**Hand-over after the visit: hand-guided balancing arm**

The buyer is an integrator. His customer's toolroom has one fitter who lifts mould halves between bench, trolley and cleaning stand, and backs are suffering. They need a hand-guided balancing arm that stands free on the floor, so that one person can move a mould as if it weighed nothing.

**Work**
- Up to 35 kg besides the arm's own tool; the lightest mould is 7 kg.
- Moulds are 210 x 188 mm and 66 to 110 mm thick. The back has four M10 holes on 176 x 156 mm, threaded 19 mm deep.
- Each is picked up lying flat, turned on end through 90° and held at any angle between.

**Where it works**
- From 1.1 to 2.1 m from the column's centre, over 180° around it.
- Mould backs lie 450 to 900 mm above the floor.
- Lifting speed 0.5 m/s. No more than 70 N at the hand, and the arm stays where it is left.

**Site**
- The floor can't be drilled. Footprint at most 1.1 m square, total mass at most 500 kg.
- A factor of 1.4 against tipping with the rated load at full reach.
- Dry compressed air at 8 bar on a 12 mm hose, and a 230 V socket. Indoors, some oil mist.

**Safety**
- EN 14238 applies.
- If its energy supply fails, the load may sink at 50 mm/s at most. Nothing may move by itself when the supply returns.
- The arm must not shoot up when a mould is let go.
- It must lock off for service.

The integrator levels and sets it himself, and wants to change the gripping end for other work by undoing a few screws.

We expect 40 a year. It is a middle-priced product: buyers compare offers, but pay for an arm that moves easily. Processes and suppliers are open.

## Design

## What the load does at 2.4 m

I lay the arm out for 2,420 mm from shoulder to tool, since a parallel lift loses 114 mm at 30° up or down. At the shoulder, 35 kg gives 35 × 9.81 × 2.42 = 830 N·m. I estimate 470 N·m more from the arm's own 41 kg, so 1,300 N·m. With the wrist turned square, the tool hangs 795 mm beside the lift stage and twists it with about 320 N·m.

## Choosing the layout

| Choice | Taken | Rejected, and why |
|---|---|---|
| Lift | Parallelogram, 850 mm long | Carriage on a mast: rollers 300 mm apart carry 4.3 kN each, and 1% rolling drag costs 87 N at the hand |
| Balance | Air cylinder, two set pressures | Counterweight at 0.4 m: about 118 kg moving, and wrong once the mould is off. Electric drive: needs load sensing and a safe brake, for 40 a year |
| Elbow, wrist | Two pins 120 mm apart | One pin with the arms stacked: the lift stage would stand some 230 mm higher |
| Base | Two flat plates, 920 mm across | Legs to 1.1 m: feet at 520 mm still need about 225 kg of base, and lie where the fitter walks |

## Keeping it upright without floor bolts

A 50 mm plate and a 20 mm deck make up most of a 360 kg base. Eight feet put the nearest tipping line 420 mm from the centre. Base and column resist with 402 × 0.42 = 169 kg·m; arm and load overturn with 107. The factor is 1.58.

The column is 114.3 x 6 tube. At full reach it leans 0.11° at the shoulder (1,385 N·m over 860 mm). An 88.9 x 5 tube would lean 0.28°, and lean makes the free joints drift.

## A cylinder that balances at every height

The cylinder pulls on the beam from an anchor above the rear pin. Its lever, divided by the cosine of the beam's angle, stays between 283 and 291 mm over ±30°, so one pressure suits every height. It uses 287 of its 300 mm stroke.

A 63 mm bore with a 20 mm rod pulls 1,680 N at 6 bar, which gives 481 N·m with the beam level. Load and arm need about 465, or 5.8 bar. That suits 35 kg only: it would push a 7 kg mould up with 28 × 9.81 = 275 N. The fitter must therefore set the "loaded" regulator at the console for each weight of mould, down to about 2.9 bar for the lightest. He winds it back before he selects it, then slowly up until the mould floats, since no gauge shows its setting beforehand. A 50 mm bore would give only 283 N·m. At 0.5 m/s the cylinder takes about 190 l/min of free air.

## Joints that turn freely and stay put

| Axis | Load | Against it |
|---|---|---|
| Shoulder, ±110° | 1,300 N·m, 9.3 kN a bearing | Tapered 32006 pair; drag set to about 19 N·m |
| Elbow, two pins, ±90° | 920 N·m, about 14 kN a bearing | Tapered 32004 pairs, about 27 kN static; 6 N·m drag |
| Lift, ±30° | 465 N·m; 10 kN a bearing with the wrist folded | 481 N·m at 6 bar; needle bearings, 39 kN static |
| Wrist, ±90° and ±75° | 320 N·m | Same hinge as the elbow |
| Tilt, 0 to 90° | About 2.2 N·m out of balance | 3.5 N·m friction, and one plunger that locks either end |

No axis has a motor. In each hinge a screw presses a phenolic puck on a steel drum: 1,090 N × 0.3 × 14.7 mm = 4.8 N·m. With seals and bearings I expect about 6 N·m. That holds the loaded elbow up to 0.37° of lean. Screwed home, it parks the hinge.

The beam is a closed 60 x 40 x 3 tube, because it takes the twist alone: 25 MPa away from its openings. Those for the air lines are kept to 20 x 16 mm; I estimate 190 MPa at their edge, to be tested. A third, 30 x 24 mm, takes the upper buffer's tail; the stress at its edge, under the welded buffer seat, has still to be worked out.

## Holding and turning the mould

Four M10 thumb screws enter the mould's own threads by 16 mm, so no air holds the work. Hangers with three holes 13 mm apart put the tilt axis 20, 33 or 46 mm below the mould's back, near the centre of gravity of thin or thick moulds. Only one fork arm locates the tool; the other floats 2.5 mm each way, so that weld pull can't jam it.

Four M8 screws hold the fork to the gooseneck, and two dowels locate it. That is the integrator's tool change, with two 4 mm lines to unplug. A new tool needs its own feeler: an open line shuts the arm down, and a plugged one leaves no interlock. Then only the oil check asked for in the last table keeps the arm from shooting up.

## When air or load goes missing

- Below 6.2 bar a blocking valve shuts the cylinder off and bleeds it through a 0.4 mm orifice. About 25,000 mm³/s over a 2,803 mm² piston is 9 mm/s; the load moves three times as fast, so it sinks at roughly 25 mm/s.
- A start button must be pressed after air returns.
- A feeler in the tool plate selects the "empty" pressure once the mould is 1.5 mm off, with 14.5 mm of thread still engaged.
- A flow fuse shuts at 250 l/min if the cylinder's line bursts.
- A hydraulic buffer stops the arm at the top, polyurethane at the bottom.

## Made forty times a year

No tooling pays at 40, so shapes suit saw, laser, lathe and mill.

| Pieces | Material | Process and what it asks |
|---|---|---|
| Base, deck, foot plate | S235 | Cut from plate; flat outlines, drilled square |
| Column, swing, beam and neck tubes | S355 | Sawn and milled; saddles fit round hubs, seats bored after welding |
| Knuckles, pivot blocks | 7075 | Milled; radii a cutter can leave |
| Uprights, level rods | 7075 | Laser cut, pin holes reamed |
| Fork, tool plate | 6061 | Laser cut and welded; milled |
| Hinge and shoulder pins | 42CrMo4 | Turned and ground |
| Lift pins | 16MnCr5 | Turned, case-hardened, ground; needles run on four of the six |
| Brake disc, pucks | Phenolic laminate | Turned; the pucks' hollow faces milled |
| Clips, button tower | ABS | Printed |

Bearings, cylinder, valves, the lift's buffers, springs, seals and feet are bought.

## Air lines through five upright joints

An 8 mm main line and a 4 mm pilot line run up the column, through a guide under the swing link, past the elbow and inside the beam. Two 4 mm lines pass the wrist and run through the gooseneck to the feeler. Loops at elbow, wrist and fork give the length that folding takes.

## Building and servicing it

Base and column come first, then the shoulder and each link outward. Spacers are 0.5 mm short and shims set bearing play. The linkage is propped while the cylinder is pinned. Lines are drawn through before the console's top goes on. Pressures and brakes are set last.

Hinge pucks come out from outside and the shoulder's disc from below. Shoulder and beam bearings have grease nipples. The air inlet has a lockable, venting shut-off.

## Check against the brief

| Target | Verdict |
|---|---|
| 35 kg | To be tested with the oil check fitted: without it the sum leaves only 2% in hand at 6 bar where the lever is shortest |
| Reach 1.1 to 2.1 m, 180° | Met: 0.9 m folded, over 2.25 m at any height; 220° |
| Backs at 450 to 900 mm | Met: 360 to 1,035 mm clear of the buffers |
| 0.5 m/s | To be tested |
| 70 N at the hand | Tilt about 59 N low on the grip; cylinder friction to be tested |
| Stays where left | To be tested; needs careful levelling, and the pressure set for each mould |
| Tilt 90°, any angle | Turn met: 0 to 90°. Holding between the ends isn't shown in oil mist: 3.5 N·m dry against 2.2, so the mould turns if oil lowers the friction by more than 37%. To be tried with oiled friction washers, which need a cover if they slip |
| 1.1 m square, 500 kg | Met: 920 mm, 440 kg |
| Air at 8 bar, 230 V, oil mist | Supply met: it runs at 7 bar and uses no current. The shoulder's dry brake lies open, and must be shielded if oil lowers its drag too far in a test |
| Tipping 1.4 | Met: 1.58 |
| Sinks at 50 mm/s at most, no restart | About 25 mm/s; both to be tested |
| No shooting up | Interlock to be tested. Missed if a mould tears off: I estimate up to 2.8 m/s before the buffer. The model still has no oil check to lock the beam above the working 0.5 m/s, which is 0.17 m/s at the cylinder's rod. Before release I must work out where one fits beside the cylinder, with the same 287 mm of stroke, and how its mounts take the 1.0 kN that a lost 35 kg leaves unbalanced, besides the jolt of locking. It must then be tested on an arm that loses its full load; its drag and weight count against the 70 N and the 2% in hand |
| Lock-off, tool change | Met, if the new tool has a feeler |
| EN 14238 | To be assessed |
| Middle price | Not costed |

Three more weak spots stay open. There is no rod lock, so without air a hanging load always sinks; the buyer must say whether his customer can work with that, or a lock has to be added. The hinges' metal stops have no cushion; I must work out the blow of a swung load on their teeth before release, and add cushions if it is too much. Changing between the two pressures takes 3 to 4 s; I have yet to ask the buyer if the fitter can wait that long. If he can't, the pilot throttle must be opened further, and the arm tested for a jolt at the change.

design.py (build123d, millimetres) builds the pieces and their assembly, and ends with product, the parts list, where each made piece names the folder of its shop programs. Its other words: bodies: what moves as one, the first standing still; joins: how the copies of a body hold; joints: a tree, each at 0 in the pose drawn; stops: copies that meet at the end of a range; loops: pins that close a linkage; followers: pushed along until they touch; cables: drawn only; order: each copy with the way it comes from, and how far; show: about six seconds of the product at work; comes_out: pulls right out; bends: pressed aside as the other moves; in_place: wound, tied or threaded where it sits; carries: the load of its use; yearly: how many are made in a year; spec: the ratings, loads, sizes and flows of such a product; drives: what moves each axis; tools: tool points with their payload. Part 1 of 4:

FILE: design.py
"""Hand-guided pneumatic balancing arm, 35 kg, on a ballast base."""
from math import atan2, cos, degrees, hypot, pi, radians, sin, tan

from build123d import *


PAD_HEADING = 225
SHOULDER, ELBOW_A, ELBOW_B, LIFT, WRIST_A, WRIST_B = -108, 54, 40, 16, -34, 4
SHOULDER_RANGE, HINGE_RANGE, LIFT_RANGE, TILT_RANGE = 110, 90, 30, 90
NECK_RANGE = 75  # of the second wrist hinge: with the wrist folded right back, the fork stays 25 clear of the lift stage
PAYLOAD, BALANCE_BAR, SUPPLY_BAR = 35, 6, 7  # the highest setting of the loaded regulator, and the setting of the filter regulator

# Threads and lead-ins
PITCH = {3: 0.5, 4: 0.7, 5: 0.8, 6: 1, 8: 1.25, 10: 1.5, 12: 1.75, 16: 2}
TAP_DRILL = {3: 2.5, 4: 3.3, 5: 4.2, 6: 5, 8: 6.8, 10: 8.5, 12: 10.2, 16: 14}
FINE = 1.5  # the pitch of the fine threads M12 and M20
CLEAR = {3: 3.4, 4: 4.5, 5: 5.5, 6: 6.6, 8: 9, 10: 11, 12: 13.5, 16: 17.5}
SUNK_HEAD = {6: 13.44, 8: 17.92, 12: 26.88, 16: 33.6}  # ISO 10642
G_THREAD = {1: (9.73, 0.907), 2: (13.16, 1.337), 3: (16.66, 1.337)}  # G1/8, G1/4 and G3/8: diameter, pitch
LEAD = 0.5
EDGE_BREAK = 0.5  # on the cut edges that a hand meets; small pieces are tumbled instead
TIGHT = 0.04  # the interference of pressed bearings and bushes
DOWEL_SEAT, DOWEL_SLIP = {6: 5.98, 8: 7.98}, {6: 6.03, 8: 8.03}  # reamed holes for m6 dowels
DRAW = 0.3  # a hinge's pin ends this far short, so that its cap clamps the solid stack
SHIM = 0.5  # spacers are made this much short, and shims set the tapered bearings' play: 0.3 to 1.3 at a hinge, 0.3 to 1 at each cone of the shoulder

# O-rings keep the bearings' grease from the brakes: cord, width of the groove, and how far its floor lies inside the bore
SHOULDER_GLAND, HINGE_GLAND, GLAND_LAND = (3.5, 5, 2.8), (2.5, 3.4, 2), 0.3

# Disc springs to DIN 2093: outside, bore, thickness, free height, fitted height
DISC_SPRING, PUCK_SPRING, TILT_SPRING = (12.5, 6.2, 0.7, 1, 0.85), (18, 9.2, 0.7, 1.2, 0.85), (20, 10.2, 0.8, 1.35, 0.95)  # 450, 545 and 730 N
STACK, NEST = 3, 2  # so many stand in series at the shoulder and the tilt, and lie in one another at a hinge

# Base
BASE_Z, BASE_T, DECK_T = 60, 50, 20
BASE_WAIST, BASE_TIP, BASE_NOTCH = 395, 476, 360
DECK_WINDOW = 368
FOOT_SPOT = (-420, 285)  # a foot under each of the eight lobes: with four, the factor against tipping is under 1.3
DECK_SCREW_SPOT = (335, 155)
BASE_TOP = BASE_Z + BASE_T

# Column
FOOT_PLATE, FOOT_PLATE_T, COLUMN_BOLT_R = 350, 15, 135
COLUMN_D, COLUMN_WALL, COLUMN_TOP, CAP_T = 114.3, 6, 1100, 6
COLUMN_Z = BASE_TOP + FOOT_PLATE_T
COLUMN_L = COLUMN_TOP - CAP_T - COLUMN_Z
GUSSET_R, GUSSET_H, GUSSET_TOE, GUSSET_T = 205, 200, 68, 10
PAD_W, PAD_H, PAD_T, PAD_BACK, PAD_DROP = 80, 200, 25, 41, 5
PAD_BUFFER_Y, PAD_BUFFER_H, BUFFER_FLOOR, PAD_SCREW_Y, PAD_SCREW_Z = (22, 40), 70, 3, 28, (-22, 22)
KEY_HOLE_D = 22

# Shoulder: tapered roller bearings 32006, back to back
ARM_Z, SHOULDER_R = 985, 112
LUG_W, LUG_H, LUG_GAP, LUG_SCREW_Y = 68, 35, 1, 20
LUG_BACK = SHOULDER_R - PAD_BACK - PAD_T
SHOULDER_BEARING = (30, 55, 17, 13)  # bore, outside, width, cup width
LUG_BORE, CUP_Z, SHOULDER_RING_D = 48, 8, 36  # the cup's shoulder leaves the cage 3 of room over the seal
LUG_DOWELS = [(-7, 8), (7, 27)]  # (y, z) on a lug's back; they carry its 9.5 kN
SHOULDER_HUB_H, GREASE_Z = 96, 24
LUG_Z, CONE_Z = SHOULDER_HUB_H / 2 + LUG_GAP, CUP_Z + SHOULDER_BEARING[2]
SHOULDER_PIN_L, SHOULDER_CAP_T, CAP_GROOVE_Z = 2 * (LUG_Z + CONE_Z - DRAW), LUG_H - CONE_Z, 5.5
SEAL_T, SEAL_ROOM = 5, 5.5
# Three sprung screws draw the rim of a dry phenolic disc against the lower lug: with the O-rings 19 N m, set from 5 to 25
BRAKE_DISC, BRAKE_RIM, BRAKE_SCREW_R, BRAKE_HOLE = (20, 64, 6), (57, 1), 20, 6.4  # bore, outside, thickness; the rim's bore and height

# Swing link
SWING_L, SWING_W, SWING_H, SWING_WALL, SWING_CORNER, SWING_END = 540, 50, 80, 5, 7.5, 12
GUIDE_D, GUIDE_DROP, CLIP_L, CLIP_W, CLIP_H = 18, 21, 30, 24, 33
CLIP_X = (100, 443)

# Double hinges of elbow and wrist: tapered roller bearings 32004
LINK_L, LINK_T, HUB_D, HUB_H, HUB_GAP = 120, 12, 54, 88, 1
LINK_Z = HUB_H / 2 + HUB_GAP
HINGE_BEARING = (20, 42, 15, 12)
HUB_BORE, HINGE_RING_D = 30, 30
HUB_MOUTH, HUB_LEAD_ANGLE = 36, 30  # a cone under each cup clears the cage and leads the O-ring in
HUB_LEAD = (HUB_MOUTH - HUB_BORE) / 2 / tan(radians(HUB_LEAD_ANGLE))
HINGE_SPACER_D, HINGE_SPACER_L = HUB_BORE - 2 * GLAND_LAND, HUB_H - 2 * (SEAL_ROOM + HINGE_BEARING[2]) - SHIM  # it passes through a pressed cup
SPACER_END, SPACER_GROOVE_Z = (25, 3), 14  # its ends clear the bearings' cages
# In each hub a screw presses a dry phenolic puck on the spacer through disc springs: 6 N m, which holds the elbow up to 0.4 degrees of lean.
# It is set from outside, from nothing to about 20 N m with the springs flat, which parks the hinge; the puck comes out the same way
BRAKE_HEADING, BRAKE_SCREW, BRAKE_TAP, PUCK_D, PUCK_T = 135, (20, 8), 10.5, 18, 3
PIN_SHOULDER_L = LINK_T + HUB_GAP + SEAL_ROOM
POST_D, POST_CAP_D = 40, 37
SPIGOT_D, SPIGOT_L = 34, 8
PIN_CAP_D, PIN_CAP_T = 26, 5
TIE_Y, TIE_Z = 24, -9  # where the air lines pass a link's post
# The link's teeth meet the hub's ears flank on flank, 2 x 5 x 8.5: 140 MPa under a push of 200 N at full reach
STOP_R, STOP_CORNER, STOP_HALF, STOP_PLAY, STOP_H = (30, 36), 2.5, 10, 0.5, 9.5
EAR_D, EAR_H, NECK_EAR_GAP = 70, 9, 55

# Lift stage; places are (x, z) from the knuckle's hinge pin
KNUCKLE_W, KNUCKLE_FLARE, KNUCKLE_L = 68, 7, 66
KNUCKLE_SCREWS, KNUCKLE_DOWELS = [(57, -33), (50, -11), (57, 33)], [(44, -33), (44, 33)]  # the dowels carry the arm's moment
SIDE_T = 8
LIFT_L, LIFT_H, LIFT_LEAN = 850, 150, 26
REAR_AXLE, FRONT_AXLE = (50, 11), (-64, 83)
REAR_PIN = (REAR_AXLE[0] - LIFT_LEAN, REAR_AXLE[1] - LIFT_H)
FRONT_PIN = (FRONT_AXLE[0] - LIFT_LEAN, FRONT_AXLE[1] - LIFT_H)
END_PLAY = 0.2  # the caps of the lift stage seat on their pins, and squeeze nothing
BOSS_PLAY, BEAM_PLAY = 0.3, 0.7  # at each face of a boss, and under each cap of a beam pin, for what plate and coat may be oversize
AXLE_D, AXLE_SEAT, AXLE_CAP_D, AXLE_CAP_T, THRUST_T = 16, 15.97, 22, 4, 1
AXLE_COLLAR, ROD_PLAY = 20, 0.7  # each face of a level rod has room for what plate and coat may be oversize
NEEDLE_D, NEEDLE_L = 22, 12  # HK1612
BEAM_PIN_D, BEAM_CUP_D, BEAM_CUP_L, BEAM_SEAL_T = 20, 26, 20, 4  # HN2020: 10 kN with the wrist folded, of 39 kN static
BOSS_SEAT, ROD_SEAT = 25.98, 21.97  # the drawn cups take N6 in steel and R6 in aluminium
BEAM_W, BEAM_H, BEAM_WALL, BEAM_CORNER, BEAM_END = 60, 40, 3, 5, 12
BOSS_D, BOSS_L = 45, KNUCKLE_W - 2 * (THRUST_T + BOSS_PLAY)
BEAM_SLOT_X, BEAM_SLOT, BEAM_SLOT_SLOPE = (52, 670), (20, 16), 1.3  # short openings, since the folded wrist twists the beam; the air lines cross them steeply
ROD_Y, ROD_T, ROD_H, ROD_EYE = 54, 12, 22, 32
# The upper buffer is a shock absorber of 150 J, which strokes over the last 7 degrees. The empty arm at the loaded pressure brings it 110 J at most: 8.5 kN, and 140 MPa in the beam.
# It leans so that it lies along the arc of its button, which then hardly slides on the stop bar
DAMPER_R, DAMPER_LEAN, DAMPER_STROKE, DAMPER_D, DAMPER_L, DAMPER_BUTTON = 118, 30, 15, 20, 65, (16, 6)
DAMPER_NUT, BUFFER_SEAT, DAMPER_SLOT = (24, 6), (30, 50, 24), (30, 24)
DAMPER_FRONT = -DAMPER_STROKE / 2 - DAMPER_BUTTON[1]  # along its axis, from the button's tip at half stroke
DAMPER_SEAT = (BEAM_H / 2 - DAMPER_R * sin(radians(DAMPER_LEAN))) / cos(radians(DAMPER_LEAN)) + BUFFER_SEAT[2]
DAMPER_X = DAMPER_R / cos(radians(DAMPER_LEAN)) - (BEAM_H - BEAM_WALL) / 2 * tan(radians(DAMPER_LEAN))
# The lower buffer touches 4 degrees before the end of the range, and takes 29 J before the piston bottoms; the rated load brings 27 at the speed that shuts the flow fuse
LOWER_BUFFER, LOWER_BUFFER_Z, BUFFER_STUD = (30, 50), 29, 9
BAR, REAR_BAR_Z, BAR_TAIL = 25, -30, 32
ANCHOR_T, ANCHOR_EYE, ANCHOR_EYE_R, ANCHOR_TIP, ANCHOR_NECK_Z = 30, (90, 140), 15, 15.8, 108
ANCHOR_SCREW_Z, ANCHOR_DOWEL_Z = (-4, 15), 33
LUG_PIN, CYL_LUG_R, CYL_LUG_T, CYL_LUG_Y = (768, 70), 22, 6, 21
BUSH_D, BUSH_L = 18, 15

# Cylinder to ISO 15552, rod clevis to ISO 8140
CYL_BORE, CYL_STROKE, CYL_SQUARE, CYL_ROD, CYL_BOLTS, CYL_SPIGOT, CYL_CAP = 63, 300, 75, 20, 56.5, 45, 36
CYL_L = 121 + CYL_STROKE
EYE_L, EYE_FLANGE, EYE_W, EYE_R = 52, 14, 39.2, 20
EYE_FLAT, EYE_FLAT_ANGLE = 17, 138  # it lands square on the lower buffer
CLEVIS, CLEVIS_L, ROD_SHOULDER, ROD_THREAD = 32, 64, 72, 32
CYL_SHUT = EYE_L + CYL_L + 37 + ROD_SHOULDER
CYL_PORT_X = (EYE_L + CYL_CAP / 2, EYE_L + CYL_L - CYL_CAP / 2)

# Console
CONSOLE_Z, CONSOLE_W, CONSOLE_BACK, FLOOR_T, TOP_T, STANDOFF_H = 90, 84, -32, 3, 4, 20
STANDOFF_X = (-26, 16)
SET_X, VALVE_SCREW_Y = (-14, 29), 18
VALVE_W, VALVE_L, VALVE_H, SOCKET_L, PORT_PITCH = 18, 50, 16, 7, 9  # push-in sockets for 4 tube are 8 across
SUPPLY_X, START_X, START_BUTTON = sum(SET_X) / 2, SET_X[1] + VALVE_W, (12, 10)  # the console's top shrouds the start button
SET_KNOB_D, SET_KNOB_Y = 16, (47, 61)  # the knobs stand outside the console's plates
CONSOLE_TOP_Z = CONSOLE_Z + FLOOR_T + STANDOFF_H
TOWER, TOWER_H, TOWER_SCREW_X, SELECTOR_D, SELECTOR_L = (58, -16), 52, 14, 16, 30
KNOB_X, KNOB_D, KNOB_H = -2, 40, 48  # under the hand
TUBE_HOLE, TUBE_HOLE_D, TOWER_PORT = (START_X, 35), 8, 42
REGULATOR_X, REGULATOR_SCREW_Z = -82, (-22, 8)
HOLDER, HOLDER_WAY, HOLDER_TAP, FRONT_HOLDERS = (8, 21, 7), 7, 8, [(-12, 77), (-47, 12)]  # holders for two 4 tubes, which lie HOLDER_WAY each side of the screw

# Gooseneck
NECK_W, NECK_H, NECK_WALL, NECK_CORNER, NECK_START = 45, 45, 3, 4.5, 16
NECK_KNEE, NECK_SLOPE, NECK_END = 276, 45, 458
DROP_L = (NECK_END - NECK_KNEE) / cos(radians(NECK_SLOPE))
FLANGE_Z = -(NECK_END - NECK_KNEE) * tan(radians(NECK_SLOPE))
FLANGE_T, FLANGE_W, FLANGE_H, FLANGE_BOLTS, FLANGE_RISE = 10, 55, 76, (26, 32), 4
NECK_NOTCH, NECK_NOTCH_AT, NECK_SLOT, NECK_UNDER_X = (30, 14), (58, -10), (36, 12), 175
DROP_SLOT_AT, DROP_HOLDER_AT = 125, 190  # the feeler's lines come out on the operator's side
HANDLE_AT, HANDLE_SCREWS = 208, (0, 16)
HANDLE_W, HANDLE_T, HANDLE_TAIL, HANDLE_CRANK, HANDLE_RISE, HANDLE_L, HANDLE_BEND_R = 26, 5, 14, 34, 25, 124, 8
NUT_STRIP = (46, 34, 5)

# Fork; places are (x, z) from the second wrist pin
FORK_T, FORK_INSIDE, FORK_TOP, FORK_BOTTOM = 10, 137.5, -175, -220
FORK_X = NECK_END + FLANGE_T
FORK_OUTSIDE = FORK_INSIDE + FORK_T
TILT_AT, FORK_END_R = (675, -226), 24
NOSE_L, NOSE_TOP = 37, 16  # the fork's ends run on by a low nose to the middle of the tool, so that the load hangs balanced
RIB_T, RIB_W, RIB_Z, RIB_TIP = 8, 11, -198, 584
TILT_STOP_R, TILT_DOG, TILT_GROOVE_W, TILT_OVER = 17, 5.5, 6.5, 1  # the stops lie a degree past the index holes, so that the plunger always finds them
INDEX_R, INDEX_ANGLE, INDEX_TRAVEL, INDEX_HOLE, PLUNGER_L = 30, 165, 6, 6.3, 11
# Only the index arm locates the tool. Its nose is faced after welding, and a nut sets the disc springs that clamp it between two friction washers: 3.5 N m.
# The other arm floats on its shoulder screw, with room each way for weld pull, plate and coat
FORK_FLOAT, FACING, FACED_FROM = 2.5, 0.5, -14
TRUNNION_D, TRUNNION_L, TRUNNION_THREAD, FRICTION_D, FRICTION_T = 12, 20, 16, 25, FORK_FLOAT + FACING
STUD_SHANK, STUD_L, STUD_RUN_OUT, STUD_FLATS, KEYED_T = 19, 39, 3, 8, 2

# Tool; places are from the tilt axis. Each pivot block is screwed to one of three holes in a hanger, which puts the axis 20, 33 or 46 under the plate:
# the first for the 7 kg mould half, the last for one of 35 kg. What is left out of balance, 2.2 N m at most, the friction holds; the grip then takes 46 N
TOOL_L, TOOL_W, TOOL_CORNER, TOOL_WINDOW = 210, 190, 14, (140, 124)
PLATE_Z, PLATE_T = 20, 20
POST_SPOTS = [(x, y) for x in (-88, 88) for y in (-78, 78)]
TOOL_POST_H, TOOL_POST_THREAD = 35, 16
POST_SOCKET, POST_PILOT = (6, 5), (6.1, 7)  # a key tells when a screw is home; the broach's chips lie in the pilot hole
HANGER_W, HANGER_T, HANGER_Z, HANGER_STEP, HANGER_SCREW_X, CHEEK = 45, 15, (-6, 39), 13, 13, 14
BLOCK_X, BLOCK_Y, BLOCK_TOP, BLOCK_WING_Z, BLOCK_SCREW_Z = 39, FORK_INSIDE - FORK_FLOAT, 66, 5, 28
BLOCK_WEB = BLOCK_Y - TOOL_W / 2 - HANGER_T
BLOCK_T = BLOCK_WEB + CHEEK
TRUNNION_Y = FORK_OUTSIDE + FORK_FLOAT
TRUNNION_SEAT = BLOCK_Y + TRUNNION_L - TRUNNION_Y
FEELER_AT, FEELER_D, FEELER_H, FEELER_NECK, FEELER_PORT_Z = (0, -78), 16, 25, 18, 14
HOLDER_Y, BLOCK_HOLDER_Z = BLOCK_WEB / 2 - BLOCK_Y, 22  # its lines are held under the fork's back and behind the index block
MOULD_W, MOULD_H, NOTCH_D, NOTCH_DROP, NOTCH_DEPTH = 188, 66, 44, 6, 14
GRIP_Y, GRIP_H, GRIP_THREAD, RELIEF = -120, 58, 16, (7.6, 3)  # the relief is that of an M10 thread

# Valve plate and air unit
VALVE_PLATE_W, VALVE_PLATE_H, VALVE_PLATE_T, VALVE_PLATE_Z = 176, 142, 5, 416
SADDLE_W, SADDLE_DEPTH, SADDLE_WEB, SADDLE_T = 140, 26, 4, 15
U_BOLT_X, U_BOLT_Z = COLUMN_D / 2 + 4, (-50, 50)
AIR_SCREWS = ((-32, 4), (-16, 4))
AIR_PORT_Z, AIR_OUT = -31, 50
THRESHOLD_AT, THRESHOLD_H, THRESHOLD_SCREWS = (-8, 28), 26, (-15, 15)

UP, DOWN = (0, 0, 1), (0, 0, -1)
ON_BASE = (Align.CENTER, Align.CENTER, Align.MIN)
SIDES = (1, -1)


def turn(x, y, angle):
    a = radians(angle)
    return x * cos(a) - y * sin(a), x * sin(a) + y * cos(a)


def quarters(*spots):
    return [turn(x, y, a) for a in range(0, 360, 90) for x, y in spots]


def corners(x, y):
    return [(i * x / 2, j * y / 2) for i in SIDES for j in SIDES]


FEET = quarters(FOOT_SPOT, FOOT_SPOT[::-1])
DECK_SCREWS = quarters(DECK_SCREW_SPOT, DECK_SCREW_SPOT[::-1])
COLUMN_BOLTS = quarters((COLUMN_BOLT_R, 0))
LUG_SCREWS = [(y * LUG_SCREW_Y, z * (LUG_Z + LUG_H / 2)) for z in SIDES for y in SIDES]
PAD_DOWELS = [(s * y, s * (LUG_Z + z)) for s in SIDES for y, z in LUG_DOWELS]
PAD_SCREWS = [(s * PAD_SCREW_Y, z) for s in SIDES for z in PAD_SCREW_Z]
FLANGE_SCREWS = [(y, z + FLANGE_Z + FLANGE_RISE) for y, z in corners(*FLANGE_BOLTS)]
FLANGE_DOWELS = [(s * 16, FLANGE_Z + FLANGE_RISE) for s in SIDES]
ANCHOR_SCREWS, ANCHOR_DOWEL = [(KNUCKLE_L + ANCHOR_T / 2, z) for z in ANCHOR_SCREW_Z], (KNUCKLE_L + ANCHOR_T / 2, ANCHOR_DOWEL_Z)
REAR_SCREWS, REAR_DOWELS = [*KNUCKLE_SCREWS, *ANCHOR_SCREWS, (KNUCKLE_L + BAR / 2, REAR_BAR_Z)], [*KNUCKLE_DOWELS, ANCHOR_DOWEL]
FRONT_SCREWS, FRONT_DOWELS = [(-x, z) for x, z in KNUCKLE_SCREWS], [(-x, z) for x, z in KNUCKLE_DOWELS]
STANDOFFS = [(x, s * (KNUCKLE_W + SIDE_T) / 2) for x in STANDOFF_X for s in SIDES]
VALVE_SCREWS = [(x, s * VALVE_SCREW_Y) for x in (*SET_X, SUPPLY_X, START_X) for s in SIDES]
TOWER_SCREWS = [(TOWER[0] + s * TOWER_SCREW_X, TOWER[1]) for s in SIDES]
BRAKE_SCREWS = [turn(BRAKE_SCREW_R, 0, a) for a in range(0, 360, 120)]
HANGER_SCREWS = [(s * HANGER_SCREW_X, PLATE_Z + PLATE_T / 2) for s in SIDES]


def outline(points, plane=Plane.XY):
    """A closed outline; a third number rounds that corner."""
    with BuildSketch() as sketch:
        Polygon(*[p[:2] for p in points], align=None)
        for x, y, *radius in points:
            if radius:
                fillet(sketch.vertices().sort_by_distance((x, y, 0))[0], radius[0])
    face = sketch.sketch.face()
    return plane * (face if face.normal_at().Z > 0 else -face)


def half(*points):
    """The half section (radius, z) of a turned shape."""
    return outline(points, Plane.XZ)


def sink(spots, way, *profile):
    """Cuts a round hole with this (radius, depth) profile at each spot."""
    with BuildPart() as tool:
        revolve(half((0, profile[0][1]), *profile, *([(0, profile[-1][1])] if profile[-1][0] else [])), Axis.Z)
    with Locations(*[Plane(spot, z_dir=way) for spot in spots]):
        add(tool.part, mode=Mode.SUBTRACT)


def point(d, depth):
    return (d / 2, depth), (0, depth + d / 2 / tan(radians(59)))


def through(spots, way, d, depth, lead=0, both=False):
    mouth = [(d / 2 + lead, 0), (d / 2, lead)] if lead else [(d / 2, 0)]
    sink(spots, way, *mouth, *([(d / 2, depth - lead), (d / 2 + lead, depth)] if both else [(d / 2, depth)]))


def blind(spots, way, d, depth):
    sink(spots, way, (d / 2 + LEAD, 0), (d / 2, LEAD), *point(d, depth))


def tapped(spots, way, d, depth):
    sink(spots, way, (d / 2, 0), (d / 2, depth), (TAP_DRILL[d] / 2, depth), *point(TAP_DRILL[d], depth + 2 * PITCH[d]))


def countersunk(spots, way, d, depth):
    sink(spots, way, (SUNK_HEAD[d] / 2, 0), (CLEAR[d] / 2, (SUNK_HEAD[d] - CLEAR[d]) / 2), (CLEAR[d] / 2, depth))


def gland(bore, z, cord, width, room):
    """The corners of an O-ring's groove in a half section, from the top down."""
    land, floor, w = bore / 2 - GLAND_LAND, bore / 2 - room, width / 2
    return (land, z + w), (floor, z + w), (floor, z - w), (land, z - w)


def level(spots, z):
    return [(x, y, z) for x, y in spots]


def box_section(w, h, wall, corner):
    with BuildSketch() as sketch:
        RectangleRounded(w, h, corner)
        RectangleRounded(w - 2 * wall, h - 2 * wall, corner - wall, mode=Mode.SUBTRACT)
    return Plane.YZ * sketch.sketch


def ring(bore, d, t, lead=0):
    with BuildPart() as piece:
        Cylinder(d / 2, t, align=ON_BASE)
        through([(0, 0, t)], DOWN, bore, t, lead, both=bool(lead))
    return piece.part


def rim_edges(piece, end):
    """The edges of a plate's underside (0) or top (-1), without those of its round holes."""
    return [e for e in piece.faces().sort_by(Axis.Z)[end].edges() if not e.is_closed]


# ---------------------------------------------------------------- base and column

def base_outline():
    with BuildSketch() as sketch:
        with BuildLine():
            for a in range(0, 360, 90):
                first, last = turn(BASE_TIP, -BASE_NOTCH, a), turn(BASE_TIP, BASE_NOTCH, a)
                Line(turn(BASE_NOTCH, -BASE_NOTCH, a), first)
                ThreePointArc(first, turn(BASE_WAIST, 0, a), last)
                Line(last, turn(BASE_NOTCH, BASE_NOTCH, a))
        make_face()
        fillet(sketch.vertices(), 30)
    return sketch.sketch


def make_base_plate():
    with BuildPart() as piece:
        extrude(base_outline(), BASE_T, dir=UP)
        chamfer(rim_edges(piece, 0), EDGE_BREAK)
        tapped(level(FEET, 0), UP, 16, 34)
        tapped(level(COLUMN_BOLTS, BASE_T), DOWN, 16, 34)
        tapped(level(DECK_SCREWS, BASE_T), DOWN, 12, 24)
    return piece.part


def make_deck_plate():
    with BuildPart() as piece:
        extrude(base_outline(), DECK_T, dir=UP)
        with BuildSketch():
            RectangleRounded(DECK_WINDOW, DECK_WINDOW, 20)
        extrude(amount=DECK_T, mode=Mode.SUBTRACT)
        chamfer(rim_edges(piece, -1), EDGE_BREAK)
        countersunk(level(DECK_SCREWS, DECK_T), DOWN, 12, DECK_T)
    return piece.part


def make_foot_plate():
    with BuildPart() as piece:
        with BuildSketch():
            RectangleRounded(FOOT_PLATE, FOOT_PLATE, 15)
            Circle(30, mode=Mode.SUBTRACT)  # drain
        extrude(amount=FOOT_PLATE_T)
        chamfer(rim_edges(piece, -1), EDGE_BREAK)
        countersunk(level(COLUMN_BOLTS, FOOT_PLATE_T), DOWN, 16, FOOT_PLATE_T)
    return piece.part


def make_gusset():
    r, snipe = COLUMN_D / 2, 15
    with BuildPart() as piece:
        extrude(outline([(r, snipe), (r + snipe, 0), (GUSSET_R, 0), (GUSSET_R, GUSSET_TOE, 6), (r + 8, GUSSET_H, 4), (r, GUSSET_H)]), GUSSET_T)
    return piece.part


def make_column_tube():
    arm = ARM_Z - COLUMN_Z
    with BuildPart() as piece:
        with BuildSketch():
            Circle(COLUMN_D / 2)
            Circle(COLUMN_D / 2 - COLUMN_WALL, mode=Mode.SUBTRACT)
        extrude(amount=COLUMN_L)
        with BuildSketch(Plane.YZ.offset(PAD_BACK)):
            with Locations((0, arm - PAD_DROP)):
                Rectangle(COLUMN_D, PAD_H)
        extrude(amount=COLUMN_D / 2, mode=Mode.SUBTRACT)
        with BuildSketch(Plane.YZ):  # the key reaches the lugs' screws through these
            with Locations(*[(y, arm + z) for y, z in LUG_SCREWS]):
                Circle(KEY_HOLE_D / 2)
        extrude(amount=-COLUMN_D, mode=Mode.SUBTRACT)
        chamfer([e for e in piece.edges(Select.LAST).filter_by(GeomType.BSPLINE) if hypot((e @ 0.5).X, (e @ 0.5).Y) > (COLUMN_D - COLUMN_WALL) / 2], EDGE_BREAK)
    return piece.part


def make_shoulder_pad():
    with BuildPart() as piece:
        with Locations((0, -PAD_DROP)):
            Box(PAD_W, PAD_H, PAD_T, align=ON_BASE)
        through(level(LUG_SCREWS, PAD_T), DOWN, CLEAR[12], PAD_T)
        blind(level(PAD_DOWELS, PAD_T), DOWN, DOWEL_SEAT[8], 14)
        tapped(level(PAD_SCREWS, PAD_T), DOWN, 4, 12)
    return piece.part


def pad_buffer_height(y):
    lean = radians(SHOULDER_RANGE - 90)
    return LUG_BACK - SWING_W / 2 / cos(lean) - y * tan(lean)


def make_shoulder_buffer():
    """A wedge that takes the swing tube's side flat: 5 MPa under a push of 100 N at full reach."""
    face = [(y, pad_buffer_height(y)) for y in PAD_BUFFER_Y]
    with BuildPart() as piece:
        extrude(outline([(PAD_BUFFER_Y[1], 0), (PAD_BUFFER_Y[0], 0), *face], Plane.XZ), PAD_BUFFER_H / 2, both=True)
        top = face[0][1]
        sink([(PAD_SCREW_Y, z, top) for z in PAD_SCREW_Z], DOWN, (4, 0), (4, top - BUFFER_FLOOR), (CLEAR[4] / 2, top - BUFFER_FLOOR), (CLEAR[4] / 2, top))
    return piece.part


def make_shoulder_lug():
    d, r, seat = SHOULDER_BEARING[1] - TIGHT, LUG_W / 2, LUG_H - CUP_Z
    with BuildPart() as piece:
        with BuildSketch():
            Circle(r)
            Rectangle(LUG_BACK, LUG_W, align=(Align.MAX, Align.CENTER))
        extrude(amount=LUG_H)
        chamfer(piece.edges().group_by(Axis.Z)[-1], 2)
        sink([(0, 0, LUG_H)], DOWN, (d / 2 + 1, 0), (d / 2, 1), (d / 2, seat), (LUG_BORE / 2, seat), (LUG_BORE / 2, LUG_H - LEAD), (LUG_BORE / 2 + LEAD, LUG_H))
        tapped([(-LUG_BACK, s * LUG_SCREW_Y, LUG_H / 2) for s in SIDES], (1, 0, 0), 12, 17.7)
        blind([(-LUG_BACK, y, z) for y, z in LUG_DOWELS], (1, 0, 0), DOWEL_SLIP[8], 12)
        through([(0, -r, GREASE_Z)], (0, 1, 0), 6, 10)  # grease nipple, M6
    return piece.part


def make_valve_plate():
    with BuildPart() as piece:
        with BuildSketch():
            RectangleRounded(VALVE_PLATE_W, VALVE_PLATE_H, 12)
            with Locations(*[(s * U_BOLT_X, z) for s in SIDES for z in U_BOLT_Z]):
                Circle(CLEAR[8] / 2, mode=Mode.SUBTRACT)
        extrude(amount=VALVE_PLATE_T)
        through(level(AIR_SCREWS, VALVE_PLATE_T), DOWN, 5, VALVE_PLATE_T)  # M5
        through([(THRESHOLD_AT[0] + x, THRESHOLD_AT[1], VALVE_PLATE_T) for x in THRESHOLD_SCREWS], DOWN, 4, VALVE_PLATE_T)  # M4
    return piece.part


def make_saddle():
    back = -COLUMN_D / 2 - SADDLE_WEB
    with BuildPart() as piece:  # the U-bolt's nuts clamp through it
        with BuildSketch():
            with Locations((0, back + SADDLE_DEPTH / 2)):
                RectangleRounded(SADDLE_W, SADDLE_DEPTH, 2)
            Circle(COLUMN_D / 2, mode=Mode.SUBTRACT)
        extrude(amount=SADDLE_T)
        through([(s * U_BOLT_X, back, SADDLE_T / 2) for s in SIDES], (0, 1, 0), CLEAR[8], SADDLE_DEPTH)
    return piece.part


# ---------------------------------------------------------------- swing link

def make_shoulder_pin():
    with BuildPart() as piece:
        Cylinder(SHOULDER_BEARING[0] / 2 - 0.01, SHOULDER_PIN_L)
        chamfer(piece.edges().filter_by(GeomType.CIRCLE), 1)
        for s in SIDES:
            tapped([(0, 0, s * SHOULDER_PIN_L / 2)], (0, 0, -s), 12, 24)
    return piece.part


def make_shoulder_cap():
    r, t = SHOULDER_BEARING[1] / 2 - GLAND_LAND, SHOULDER_CAP_T
    with BuildPart() as piece:  # it clamps cone, shims, ring and hub together, and closes the lug
        revolve(half((0, t), (r - LEAD, t), (r, t - LEAD), *gland(SHOULDER_BEARING[1], CAP_GROOVE_Z, *SHOULDER_GLAND), (r, 1), (20, 1), (20, 0), (0, 0)), Axis.Z)
        countersunk([(0, 0, t)], DOWN, 12, t)
    return piece.part


def make_brake_cap():
    with BuildPart() as piece:  # the lower cap, which also turns the brake disc
        add(make_shoulder_cap())
        through(level(BRAKE_SCREWS, SHOULDER_CAP_T), DOWN, 6, SHOULDER_CAP_T)  # M6
    return piece.part


def make_brake_disc():
    (bore, d, t), (rim, h) = BRAKE_DISC, BRAKE_RIM
    with BuildPart() as piece:
        revolve(half((bore / 2, h), (rim / 2, h), (rim / 2, 0), (d / 2, 0), (d / 2, h + t), (bore / 2, h + t)), Axis.Z)
        through(level(BRAKE_SCREWS, h + t), DOWN, BRAKE_HOLE, t)
    return piece.part


def make_shoulder_hub():
    with BuildPart() as piece:
        Cylinder(HUB_D / 2, SHOULDER_HUB_H)
        chamfer(piece.edges().filter_by(GeomType.CIRCLE), LEAD)
        through([(0, 0, SHOULDER_HUB_H / 2)], DOWN, SHOULDER_BEARING[0], SHOULDER_HUB_H, LEAD, both=True)
    return piece.part


def make_shoulder_ring():
    return ring(SHOULDER_BEARING[0] + 0.1, SHOULDER_RING_D, LUG_GAP + CUP_Z - SHIM, LEAD)


def make_swing_tube():
    with BuildPart() as piece:
        extrude(Pos(SWING_END) * box_section(SWING_W, SWING_H, SWING_WALL, SWING_CORNER), SWING_L - 2 * SWING_END)
        with Locations((0, 0), (SWING_L, 0)):
            Cylinder(HUB_D / 2, SWING_H, mode=Mode.SUBTRACT)
        for s in SIDES:
            through([(SWING_L, 0, s * HUB_H / 2)], (0, 0, -s), EAR_D, EAR_H + DRAW)  # room for the hub's ears
        through([(x, 0, -SWING_H / 2) for x in CLIP_X], UP, 5, SWING_WALL)  # M5
    return piece.part


def make_guide_clip():
    with BuildPart() as piece:
        extrude(outline([(-CLIP_W / 2, 0), (-CLIP_W / 2, -CLIP_H, 8), (CLIP_W / 2, -CLIP_H, 8), (CLIP_W / 2, 0)], Plane.YZ), CLIP_L / 2, both=True)
        through([(-CLIP_L / 2, 0, -GUIDE_DROP)], (1, 0, 0), GUIDE_D + 0.3, CLIP_L, LEAD, both=True)
        sink([(0, 0, -CLIP_H)], UP, (5, 0), (5, CLIP_H - 5), (CLEAR[5] / 2, CLIP_H - 5), (CLEAR[5] / 2, CLIP_H))
    return piece.part


def make_guide_tube():
    length = CLIP_X[1] - CLIP_X[0] + CLIP_L
    with BuildPart() as piece:
        add(ring(GUIDE_D - 3, GUIDE_D, length))
        through([(GUIDE_D / 2, 0, z) for z in (CLIP_L / 2, length - CLIP_L / 2)], (-1, 0, 0), 5.5, GUIDE_D)  # the key reaches the clips' screws
    return piece.part


# ---------------------------------------------------------------- double hinge

def stop_sector(heading, half_angle, play=0):
    """A stop tooth, or the room that it sweeps, about a hinge's axis."""
    with BuildSketch() as sketch:
        with BuildLine():
            inner, outer = [CenterArc((0, 0), r, heading - half_angle, 2 * half_angle) for r in (STOP_R[0] - play, STOP_R[1] + play)]
            Line(inner @ 0, outer @ 0)
            Line(inner @ 1, outer @ 1)
        make_face()
        offset(amount=STOP_CORNER)
    return sketch.sketch


def rebate(span):
    """The room in which a link plate's stop tooth runs, at each end of a hub."""
    return stop_sector(180, span + STOP_HALF, STOP_PLAY)


def hinge_seats(brake, *rebates):
    """Cuts a hub's bearing seats and rebates, and the hole of its brake at that heading."""
    d, seat, screw = HINGE_BEARING[1] - TIGHT, SEAL_ROOM + HINGE_BEARING[2], BRAKE_SCREW[0] / 2
    for s in SIDES:
        sink([(0, 0, s * HUB_H / 2)], (0, 0, -s), (d / 2 + LEAD, 0), (d / 2, LEAD), (d / 2, seat), (HUB_MOUTH / 2, seat), (HUB_BORE / 2, seat + HUB_LEAD), (HUB_BORE / 2, HUB_H / 2))
        for room in rebates:
            extrude(Pos(0, 0, s * HUB_H / 2) * room, EAR_H, dir=(0, 0, -s), mode=Mode.SUBTRACT)
    sink([(*turn(HUB_D / 2, 0, brake), 0)], (*turn(-1, 0, brake), 0), (screw, -1), (screw, BRAKE_TAP), (screw - FINE / 2, BRAKE_TAP), (screw - FINE / 2, HUB_D / 2))  # M20 x 1.5


def hinge_hub(brake, *rebates):
    with BuildPart() as piece:
        Cylinder(HUB_D / 2, HUB_H)
        with Locations(*[(0, 0, s * (HUB_H - EAR_H) / 2) for s in SIDES]):  # the rebates leave the ears of these flanges
            Cylinder(EAR_D / 2, EAR_H)
        hinge_seats(brake, *rebates)
    return piece.part


def make_hinge_hub():
    return hinge_hub(BRAKE_HEADING, rebate(HINGE_RANGE))


NECK_REBATES = rebate(NECK_RANGE), stop_sector(0, NECK_EAR_GAP, STOP_PLAY)


def make_neck_hub():
    return hinge_hub(-BRAKE_HEADING, *NECK_REBATES)


def make_knuckle():
    w = KNUCKLE_W / 2
    with BuildPart() as piece:
        with BuildSketch() as sketch:
            with BuildLine():
                nose = CenterArc((0, 0), HUB_D / 2, 100, 160)
                Polyline(nose @ 1, (KNUCKLE_FLARE, -w), (KNUCKLE_L, -w), (KNUCKLE_L, w), (KNUCKLE_FLARE, w), nose @ 0)
            make_face()
            fillet(sketch.vertices().group_by(Axis.X)[0], 12)
        extrude(amount=HUB_H / 2, both=True)
        hinge_seats(BRAKE_HEADING, rebate(HINGE_RANGE))
        through([(REAR_AXLE[0], w, REAR_AXLE[1])], (0, -1, 0), AXLE_COLLAR + 0.5, KNUCKLE_W)
        tapped([(KNUCKLE_L, 0, LOWER_BUFFER_Z)], (-1, 0, 0), 8, BUFFER_STUD + 3)
        for s in SIDES:
            tapped([(x, s * w, z) for x, z in KNUCKLE_SCREWS], (0, -s, 0), 8, 20)
            blind([(x, s * w, z) for x, z in KNUCKLE_DOWELS], (0, -s, 0), DOWEL_SEAT[8], 14)
    return piece.part


def link_plate(bore):
    with BuildPart() as piece:
        with BuildSketch():
            with Locations((LINK_L / 2, 0)):
                SlotCenterToCenter(LINK_L, HUB_D)
        extrude(amount=LINK_T)
        for x, heading in ((0, 0), (LINK_L, 180)):
            extrude(Pos(x) * stop_sector(heading, STOP_HALF), STOP_H, dir=DOWN)
        through([(LINK_L / 2, 0, LINK_T)], DOWN, SPIGOT_D + 0.1, LINK_T)
        through([(0, 0, LINK_T), (LINK_L, 0, LINK_T)], DOWN, bore, LINK_T, LEAD, both=True)
    return piece.part


def make_link_plate():
    return link_plate(HINGE_BEARING[0])


def make_top_link_plate():
    return link_plate(HINGE_RING_D)


def make_link_post():
    """Welded to each plate on both faces, 5 throat round the shoulder and 3 round the spigot's end: 55 MPa under the 1040 N m of the folded elbow."""
    end = LINK_Z + SPIGOT_L
    with BuildPart() as piece:
        Cylinder(POST_D / 2, 2 * LINK_Z)
        Cylinder(SPIGOT_D / 2, 2 * end)
        chamfer(piece.edges().group_by(Axis.Z)[0] + piece.edges().group_by(Axis.Z)[-1], LEAD)
        for s in SIDES:
            tapped([(0, 0, s * end)], (0, 0, -s), 8, 14)
    return piece.part


def make_hinge_pin():
    """Its shoulder slides in the top plate and bears on the upper cone, so that the link's gap needn't match the hub's stack."""
    r, big, head, end = HINGE_BEARING[0] / 2 - 0.01, HINGE_RING_D / 2 - 0.01, PIN_CAP_D / 2, DRAW - 2 * (LINK_Z + LINK_T)
    with BuildPart() as piece:
        revolve(half((0, PIN_CAP_T), (head - 1, PIN_CAP_T), (head, PIN_CAP_T - 1), (head, 0), (big - LEAD, 0), (big, -LEAD), (big, 1 - PIN_SHOULDER_L), (big - 1, -PIN_SHOULDER_L),
                     (r, -PIN_SHOULDER_L), (r, end + 1), (r - 1, end), (0, end)), Axis.Z)
        tapped([(0, 0, end)], UP, 8, 18)
    return piece.part


def cap(d, t, screw):
    with BuildPart() as piece:
        revolve(half((0, 0), (d / 2, 0), (d / 2, t - 1), (d / 2 - 1, t), (0, t)), Axis.Z)
        countersunk([(0, 0, t)], DOWN, screw, t)
    return piece.part


def make_pin_cap():
    return cap(PIN_CAP_D, PIN_CAP_T, 8)


def make_post_cap():
    return cap(POST_CAP_D, PIN_CAP_T, 8)


def make_hinge_ring():
    return ring(HINGE_BEARING[0] + 0.1, HINGE_RING_D, HUB_GAP + SEAL_ROOM, LEAD)


def make_hinge_spacer():
    """Between the cones, it takes the pin screw's clamp and is the drum of the brake; its O-ring holds back the upper bearing's grease."""
    end, (d, length), land = HINGE_SPACER_L / 2, SPACER_END, HINGE_SPACER_D / 2
    top = [(0, end), (d / 2, end), (d / 2, end - length), (land - 1, end - length), (land, end - length - 1)]
    with BuildPart() as piece:
        revolve(half(*top, *gland(HUB_BORE, SPACER_GROOVE_Z, *HINGE_GLAND), *[(r, -z) for r, z in top[::-1]]), Axis.Z)
        through([(0, 0, end)], DOWN, HINGE_BEARING[0] + 0.1, HINGE_SPACER_L, LEAD, both=True)
    return piece.part


def make_brake_puck():
    with BuildPart() as piece:
        Cylinder(PUCK_D / 2, PUCK_T + HINGE_SPACER_D / 2, align=ON_BASE)
        with Locations((0, 0, PUCK_T + HINGE_SPACER_D / 2)):
            Cylinder(HINGE_SPACER_D / 2, 2 * PUCK_D, rotation=(90, 0, 0), mode=Mode.SUBTRACT)
    return piece.part


# ---------------------------------------------------------------- lift stage

def make_rear_plate():
    top, front, (x, z) = HUB_H / 2, KNUCKLE_L + ANCHOR_T, REAR_PIN
    with BuildPart() as piece:
        extrude(outline([(34, top, 8), (34, z + 44, 20), (x - 22, z + 14, 16), (x - 22, z - 12, 16), (x + 3, z - 48, 4), (84, z - 10, 20), (84, -62, 20), (front, -top, 10), (front, top, 4)]), SIDE_T)
        through(level(REAR_SCREWS, SIDE_T), DOWN, CLEAR[8], SIDE_T)
        through(level(REAR_DOWELS, SIDE_T), DOWN, DOWEL_SLIP[8], SIDE_T)
        through([(*REAR_PIN, SIDE_T)], DOWN, BEAM_PIN_D, SIDE_T, LEAD, both=True)
        through([(*REAR_AXLE, SIDE_T)], DOWN, AXLE_SEAT, SIDE_T, LEAD, both=True)
    return piece.part


def make_front_plate():
    back, (x, z), (ax, az) = -KNUCKLE_L - BAR, FRONT_PIN, FRONT_AXLE
    with BuildPart() as piece:
        extrude(outline([(24, CONSOLE_Z, 2), (ax + 24, CONSOLE_Z, 6), (ax + 12, az + 17, 8), (ax - 14, az + 17, 10), (back, az - 6, 20), (back, z + 47, 20), (x - 25, z + 10, 18), (x - 22, z - 22, 18),
                         (x - 1, z - 48, 4), (-48, z - 25, 30), (-29, z - 2, 3), (-36, z + 12, 6), (-36, 65, 6), (0, 65, 10), (24, 80, 4)]), SIDE_T)
        through(level(FRONT_SCREWS, SIDE_T), DOWN, CLEAR[8], SIDE_T)
        through(level(FRONT_DOWELS, SIDE_T), DOWN, DOWEL_SLIP[8], SIDE_T)
        through([(*FRONT_PIN, SIDE_T)], DOWN, BEAM_PIN_D, SIDE_T, LEAD, both=True)
        through([(*FRONT_AXLE, SIDE_T)], DOWN, AXLE_SEAT, SIDE_T, LEAD, both=True)
        through(level([*[(REGULATOR_X, z) for z in REGULATOR_SCREW_Z], *FRONT_HOLDERS], SIDE_T), DOWN, 4, SIDE_T)  # M4
        tapped([(x, CONSOLE_Z, SIDE_T / 2) for x in STANDOFF_X], (0, -1, 0), 4, 9)
    return piece.part


def make_anchor():
    (x, z), back, front, foot = ANCHOR_EYE, KNUCKLE_L, KNUCKLE_L + ANCHOR_T, REAR_BAR_Z + BAR / 2
    with BuildPart() as piece:
        with BuildSketch(Plane.XZ):
            with BuildLine():
                with Locations((x, z)):
                    eye = CenterArc((x, z), ANCHOR_EYE_R, -20, 185)
                Polyline(eye @ 1, (back, ANCHOR_NECK_Z), (back, foot), (front, foot), (front, ANCHOR_NECK_Z + 4), eye @ 0)
            make_face()
        extrude(amount=KNUCKLE_W / 2, both=True)
        flank = [(KNUCKLE_W / 2, foot), (KNUCKLE_W / 2, 40), (27, 47, 12), (ANCHOR_TIP / 2, ANCHOR_NECK_Z, 12), (ANCHOR_TIP / 2, z + 20)]
        extrude(outline(flank + [(-p[0], *p[1:]) for p in flank[::-1]], Plane.YZ), 2 * front, mode=Mode.INTERSECT)
        through([(x, ANCHOR_TIP / 2, z)], (0, -1, 0), BUSH_D, ANCHOR_TIP, LEAD, both=True)
        for s in SIDES:
            tapped([(u, s * KNUCKLE_W / 2, v) for u, v in ANCHOR_SCREWS], (0, -s, 0), 8, 20)
            blind([(ANCHOR_DOWEL[0], s * KNUCKLE_W / 2, ANCHOR_DOWEL_Z)], (0, -s, 0), DOWEL_SEAT[8], 14)
    return piece.part

def make_stop_bar():
    """Its sloping face points at the beam's pin. Knuckle and anchor back it, so that its screws take none of the blow."""
    slope = tan(radians(LIFT_RANGE + DAMPER_LEAN) - atan2(DAMPER_STROKE / 2, DAMPER_R))
    x, z, back, front = REAR_PIN[0] - REAR_SCREWS[-1][0], REAR_PIN[1] - REAR_BAR_Z, -BAR / 2, ANCHOR_T - BAR / 2
    with BuildPart() as piece:
        extrude(outline([(front, BAR / 2), (back, BAR / 2), (back, -BAR_TAIL), (x - (BAR_TAIL + z) / slope, -BAR_TAIL), (front, z + (front - x) * slope)], Plane.XZ), KNUCKLE_W / 2, both=True)
        for s in SIDES:
            tapped([(0, s * KNUCKLE_W / 2, 0)], (0, -s, 0), 8, 20)
    return piece.part


def make_buffer_seat():
    w, length = BUFFER_SEAT[0] / 2, BUFFER_SEAT[2]
    with BuildPart() as piece:  # it spreads the upper buffer's force to the beam's side walls
        extrude(outline([(w, 0), (-w, 0), *[(x, -length - x * tan(radians(DAMPER_LEAN))) for x in (-w, w)]], Plane.XZ), BUFFER_SEAT[1] / 2, both=True)
        through([(0, 0, 0)], DOWN, DAMPER_D, 2 * length)  # M20 x 1.5
    return piece.part


def make_beam_tube():
    with BuildPart() as piece:
        extrude(Pos(BEAM_END) * box_section(BEAM_W, BEAM_H, BEAM_WALL, BEAM_CORNER), LIFT_L - 2 * BEAM_END)
        with Locations((0, 0), (LIFT_L, 0)):
            Cylinder(BOSS_D / 2, BEAM_W, rotation=(90, 0, 0), mode=Mode.SUBTRACT)
        # The air lines go in and out, and the upper buffer's tail goes in
        for plane, x, slot in ((Plane.XY, BEAM_SLOT_X[0], BEAM_SLOT), (Plane.XZ, BEAM_SLOT_X[1], BEAM_SLOT), (Plane.XY, DAMPER_X, DAMPER_SLOT)):
            with BuildSketch(plane):
                with Locations((x, 0)):
                    SlotOverall(*slot)
            extrude(amount=BEAM_W, mode=Mode.SUBTRACT)
    return piece.part


def make_beam_boss():
    with BuildPart() as piece:
        Cylinder(BOSS_D / 2, BOSS_L)
        through([(0, 0, BOSS_L / 2)], DOWN, BOSS_SEAT, BOSS_L, LEAD, both=True)
        through([(0, -BOSS_D / 2, 0)], (0, 1, 0), 6, BOSS_D / 2)  # grease nipple, M6
    return piece.part


def make_cylinder_lug():
    foot = BEAM_H / 2 - LUG_PIN[1]
    with BuildPart() as piece:
        with BuildSketch():
            with BuildLine():
                eye = CenterArc((0, 0), CYL_LUG_R, 0, 165)
                Polyline(eye @ 1, (-31, foot + 18), (-52, foot), (12, foot), eye @ 0)
            make_face()
        extrude(amount=CYL_LUG_T)
        through([(0, 0, CYL_LUG_T)], DOWN, AXLE_D, CYL_LUG_T)
    return piece.part


def make_level_rod():
    with BuildPart() as piece:
        with BuildSketch() as sketch:
            Rectangle(LIFT_L, ROD_H, align=(Align.MIN, Align.CENTER))
            with Locations((0, 0), (LIFT_L, 0)):
                Circle(ROD_EYE / 2)
            fillet([v for v in sketch.vertices() if abs(abs(v.Y) - ROD_H / 2) < 0.01], 40)
        extrude(amount=ROD_T)
        chamfer(rim_edges(piece, 0) + rim_edges(piece, -1), EDGE_BREAK)
        through([(0, 0, ROD_T), (LIFT_L, 0, ROD_T)], DOWN, ROD_SEAT, ROD_T, LEAD)
    return piece.part


BEAM_PIN_L = KNUCKLE_W + 2 * (SIDE_T + BEAM_PLAY)
ROD_AXLE_L = 2 * (ROD_Y + ROD_T / 2 + ROD_PLAY + THRUST_T)
CYLINDER_PIN_L = 2 * (CYL_LUG_Y + CYL_LUG_T) + 4 * END_PLAY  # the lugs are welded
CLEVIS_PIN_L = CLEVIS + END_PLAY


def axle(length, d=AXLE_D - 0.02, screw=6):
    with BuildPart() as piece:
        Cylinder(d / 2, length)
        chamfer(piece.edges().filter_by(GeomType.CIRCLE), 0.8)
        if length > 50:
            for s in SIDES:
                tapped([(0, 0, s * length / 2)], (0, 0, -s), screw, 2 * screw + 2)
        else:
            through([(0, 0, length / 2)], DOWN, screw, length)  # tapped right through
    return piece.part


def make_beam_pin():
    return axle(BEAM_PIN_L, BEAM_PIN_D - 0.02, 8)


def make_rod_axle():
    with BuildPart() as piece:
        add(axle(ROD_AXLE_L, AXLE_D))
        Cylinder(AXLE_COLLAR / 2, KNUCKLE_W - END_PLAY)  # it centres the axle between the side plates
        fillet([e for e in piece.edges(Select.LAST).filter_by(GeomType.CIRCLE) if abs(e.radius - AXLE_D / 2) < 0.01 and abs(e.center().Z) < KNUCKLE_W / 2], LEAD)
    return piece.part


def make_cylinder_pin():
    return axle(CYLINDER_PIN_L)


def make_clevis_pin():
    return axle(CLEVIS_PIN_L)


def make_axle_cap():
    return cap(AXLE_CAP_D, AXLE_CAP_T, 6)


def make_rod_spacer():
    return ring(AXLE_D + 0.2, NEEDLE_D + 4, ROD_Y - ROD_T / 2 - ROD_PLAY - KNUCKLE_W / 2 - SIDE_T)


def make_cylinder_eye():
    face, h = EYE_L - EYE_FLANGE, CYL_SQUARE / 2
    with BuildPart() as piece:
        with BuildSketch(Plane.XZ):
            with BuildLine():
                eye = CenterArc((0, 0), EYE_R, 110, 140)
                Polyline(eye @ 1, (face, -h), (face, h), eye @ 0)
            make_face()
        extrude(amount=EYE_W / 2, both=True)
        x, z = turn(EYE_FLAT, 0, EYE_FLAT_ANGLE)
        split(bisect_by=Plane((x, 0, z), z_dir=(-x, 0, -z)))
        with BuildSketch(Plane.YZ.offset(face)):
            RectangleRounded(CYL_SQUARE, CYL_SQUARE, 8)
        extrude(amount=EYE_FLANGE)
        through([(0, EYE_W / 2, 0)], (0, -1, 0), BUSH_D, EYE_W, LEAD, both=True)
        through([(EYE_L, y, z) for y, z in corners(CYL_BOLTS, CYL_BOLTS)], (-1, 0, 0), CLEAR[8], EYE_FLANGE)
        through([(EYE_L, 0, 0)], (-1, 0, 0), CYL_SPIGOT + 0.1, 4.5, LEAD)  # ISO 15552 spigot
    return piece.part


# ---------------------------------------------------------------- console

def console_plate(front, corner):
    w = CONSOLE_W / 2 + 2
    return outline([(CONSOLE_BACK, -w, 4), (front, -w, corner), (front, w, corner), (CONSOLE_BACK, w, 4)])


def make_console_floor():
    with BuildPart() as piece:
        extrude(console_plate(60, 10), FLOOR_T)
        through(level(STANDOFFS, FLOOR_T), DOWN, CLEAR[4], FLOOR_T)
        through(level(VALVE_SCREWS, FLOOR_T), DOWN, CLEAR[3], FLOOR_T)
        through([(*TUBE_HOLE, FLOOR_T)], DOWN, TUBE_HOLE_D, FLOOR_T)
    return piece.part


def make_console_top():
    with BuildPart() as piece:
        extrude(console_plate(84, 26), TOP_T)
        through(level([*STANDOFFS, *TOWER_SCREWS, TOWER], TOP_T), DOWN, CLEAR[4], TOP_T)
        through([(KNOB_X, 0, TOP_T)], DOWN, CLEAR[6], TOP_T)
        through([(*TUBE_HOLE, TOP_T)], DOWN, TUBE_HOLE_D, TOP_T)
    return piece.part


def make_button_tower():
    with BuildPart() as piece:
        for z, length, width in ((0, 44, 38), (18, 42, 36), (TOWER_H, 26, 26)):
            with BuildSketch(Plane.XY.offset(z)):
                RectangleRounded(length, width, 11)
        loft(ruled=True)
        sink([(0, 0, TOWER_H)], DOWN, (SELECTOR_D / 2 + 0.6, 0), (SELECTOR_D / 2 + 0.2, LEAD), (SELECTOR_D / 2 + 0.2, SELECTOR_L), (CLEAR[4] / 2, SELECTOR_L), (CLEAR[4] / 2, TOWER_H))
        with BuildSketch(Plane.XY.offset(TOWER_PORT - PORT_PITCH / 2)):  # the selector's four sockets drop into these slots, which keep it from turning
            Rectangle(8.6, 44)
            Rectangle(44, 8.6)
        extrude(amount=TOWER_H, mode=Mode.SUBTRACT)
        through([(s * TOWER_SCREW_X, 0, 0) for s in SIDES], UP, 2.9, 12)
    return piece.part


def make_palm_knob():
    r = KNOB_D / 2
    with BuildPart() as piece:
        revolve(half((0, 0), (13, 0), (13, 18, 10), (r, 30, 10), (r, KNOB_H, 12), (0, KNOB_H)), Axis.Z)
        tapped([(0, 0, 0)], UP, 6, 16)
    return piece.part


# ---------------------------------------------------------------- gooseneck and fork

def neck_tube(start, start_mitre, end, end_mitre):
    """Tube along x, sawn off through its axis at start and end; a mitre leans the cut forward at the top."""
    with BuildPart() as piece:
        extrude(Pos(start - NECK_H) * box_section(NECK_W, NECK_H, NECK_WALL, NECK_CORNER), end - start + 2 * NECK_H)
        split(bisect_by=Plane((start, 0, 0), z_dir=(1, 0, -tan(radians(start_mitre)))))
        split(bisect_by=Plane((end, 0, 0), z_dir=(-1, 0, tan(radians(end_mitre)))))
    return piece.part


def make_neck_tube():
    with BuildPart() as piece:
        add(neck_tube(NECK_START, 0, NECK_KNEE, NECK_SLOPE / 2))
        Cylinder(HUB_D / 2, NECK_H, mode=Mode.SUBTRACT)
        with BuildSketch(Plane.XZ):  # the feeler's signal line comes out here
            with Locations(NECK_NOTCH_AT):
                RectangleRounded(*NECK_NOTCH, 4)
        extrude(amount=-NECK_W, mode=Mode.SUBTRACT)
        with BuildSketch(Plane.XZ):  # slits and holes for the ties of the lines
            with Locations((154, 10)):
                SlotOverall(114, 3)
            with Locations((232, -8)):
                SlotOverall(22, 3)
            with Locations((221, 10), (210, -8)):
                Circle(2.5)
        extrude(amount=-NECK_W, mode=Mode.SUBTRACT)
        with BuildSketch():
            with Locations((NECK_UNDER_X, 0)):
                SlotOverall(*NECK_SLOT)
        extrude(amount=-NECK_H, mode=Mode.SUBTRACT)
    return piece.part


def make_drop_tube():
    with BuildPart() as piece:
        add(neck_tube(0, -NECK_SLOPE / 2, DROP_L, -NECK_SLOPE))
        through([(HANDLE_AT - x, NECK_W / 2, 0) for x in HANDLE_SCREWS], (0, -1, 0), CLEAR[4], NECK_WALL)
        through([(DROP_HOLDER_AT, -NECK_W / 2, 0)], (0, 1, 0), 4, NECK_WALL)  # M4
        with BuildSketch(Plane.XZ):
            with Locations((DROP_SLOT_AT, 0)):
                SlotOverall(*NECK_SLOT)
        extrude(amount=NECK_W, mode=Mode.SUBTRACT)
    return piece.part


def make_nut_strip():
    with BuildPart() as piece:  # welded inside the drop tube, it spreads the handle's load
        with BuildSketch():
            with Locations((HANDLE_SCREWS[1] / 2, 0)):
                RectangleRounded(*NUT_STRIP[:2], 3)
        extrude(amount=NUT_STRIP[2])
        through([(x, 0, NUT_STRIP[2]) for x in HANDLE_SCREWS], DOWN, 4, NUT_STRIP[2])  # M4
    return piece.part


def make_neck_flange():
    with BuildPart() as piece:
        with BuildSketch():
            with Locations((0, FLANGE_Z)):
                RectangleRounded(FLANGE_W, FLANGE_H, 5)
        extrude(amount=FLANGE_T)
        through(level(FLANGE_SCREWS, FLANGE_T), DOWN, 8, FLANGE_T)  # M8
        through(level(FLANGE_DOWELS, FLANGE_T), DOWN, DOWEL_SEAT[6], FLANGE_T, LEAD)
    return piece.part


def make_neck_handle():
    t, r, knee = HANDLE_T, HANDLE_BEND_R, HANDLE_CRANK + HANDLE_RISE
    shift = t * tan(radians(22.5))
    with BuildPart() as piece:
        extrude(outline([(-HANDLE_TAIL, 0), (HANDLE_CRANK, 0, r + t), (knee, HANDLE_RISE, r), (HANDLE_L, HANDLE_RISE), (HANDLE_L, HANDLE_RISE + t),
                         (knee - shift, HANDLE_RISE + t, r + t), (HANDLE_CRANK - shift, t, r), (-HANDLE_TAIL, t)], Plane.XZ), HANDLE_W / 2, both=True)
        w = HANDLE_W / 2
        for s in SIDES:
            for x, way, radius in ((-HANDLE_TAIL, 1, 3), (HANDLE_L, -1, 10)):
                with BuildSketch():
                    with Locations((x + way * radius / 2, s * (w - radius / 2))):
                        Rectangle(radius, radius)
                    with Locations((x + way * radius, s * (w - radius))):
                        Circle(radius, mode=Mode.SUBTRACT)
                extrude(amount=HANDLE_RISE + t, mode=Mode.SUBTRACT)
        through([(x, 0, t) for x in HANDLE_SCREWS], DOWN, CLEAR[4], t)
    return piece.part
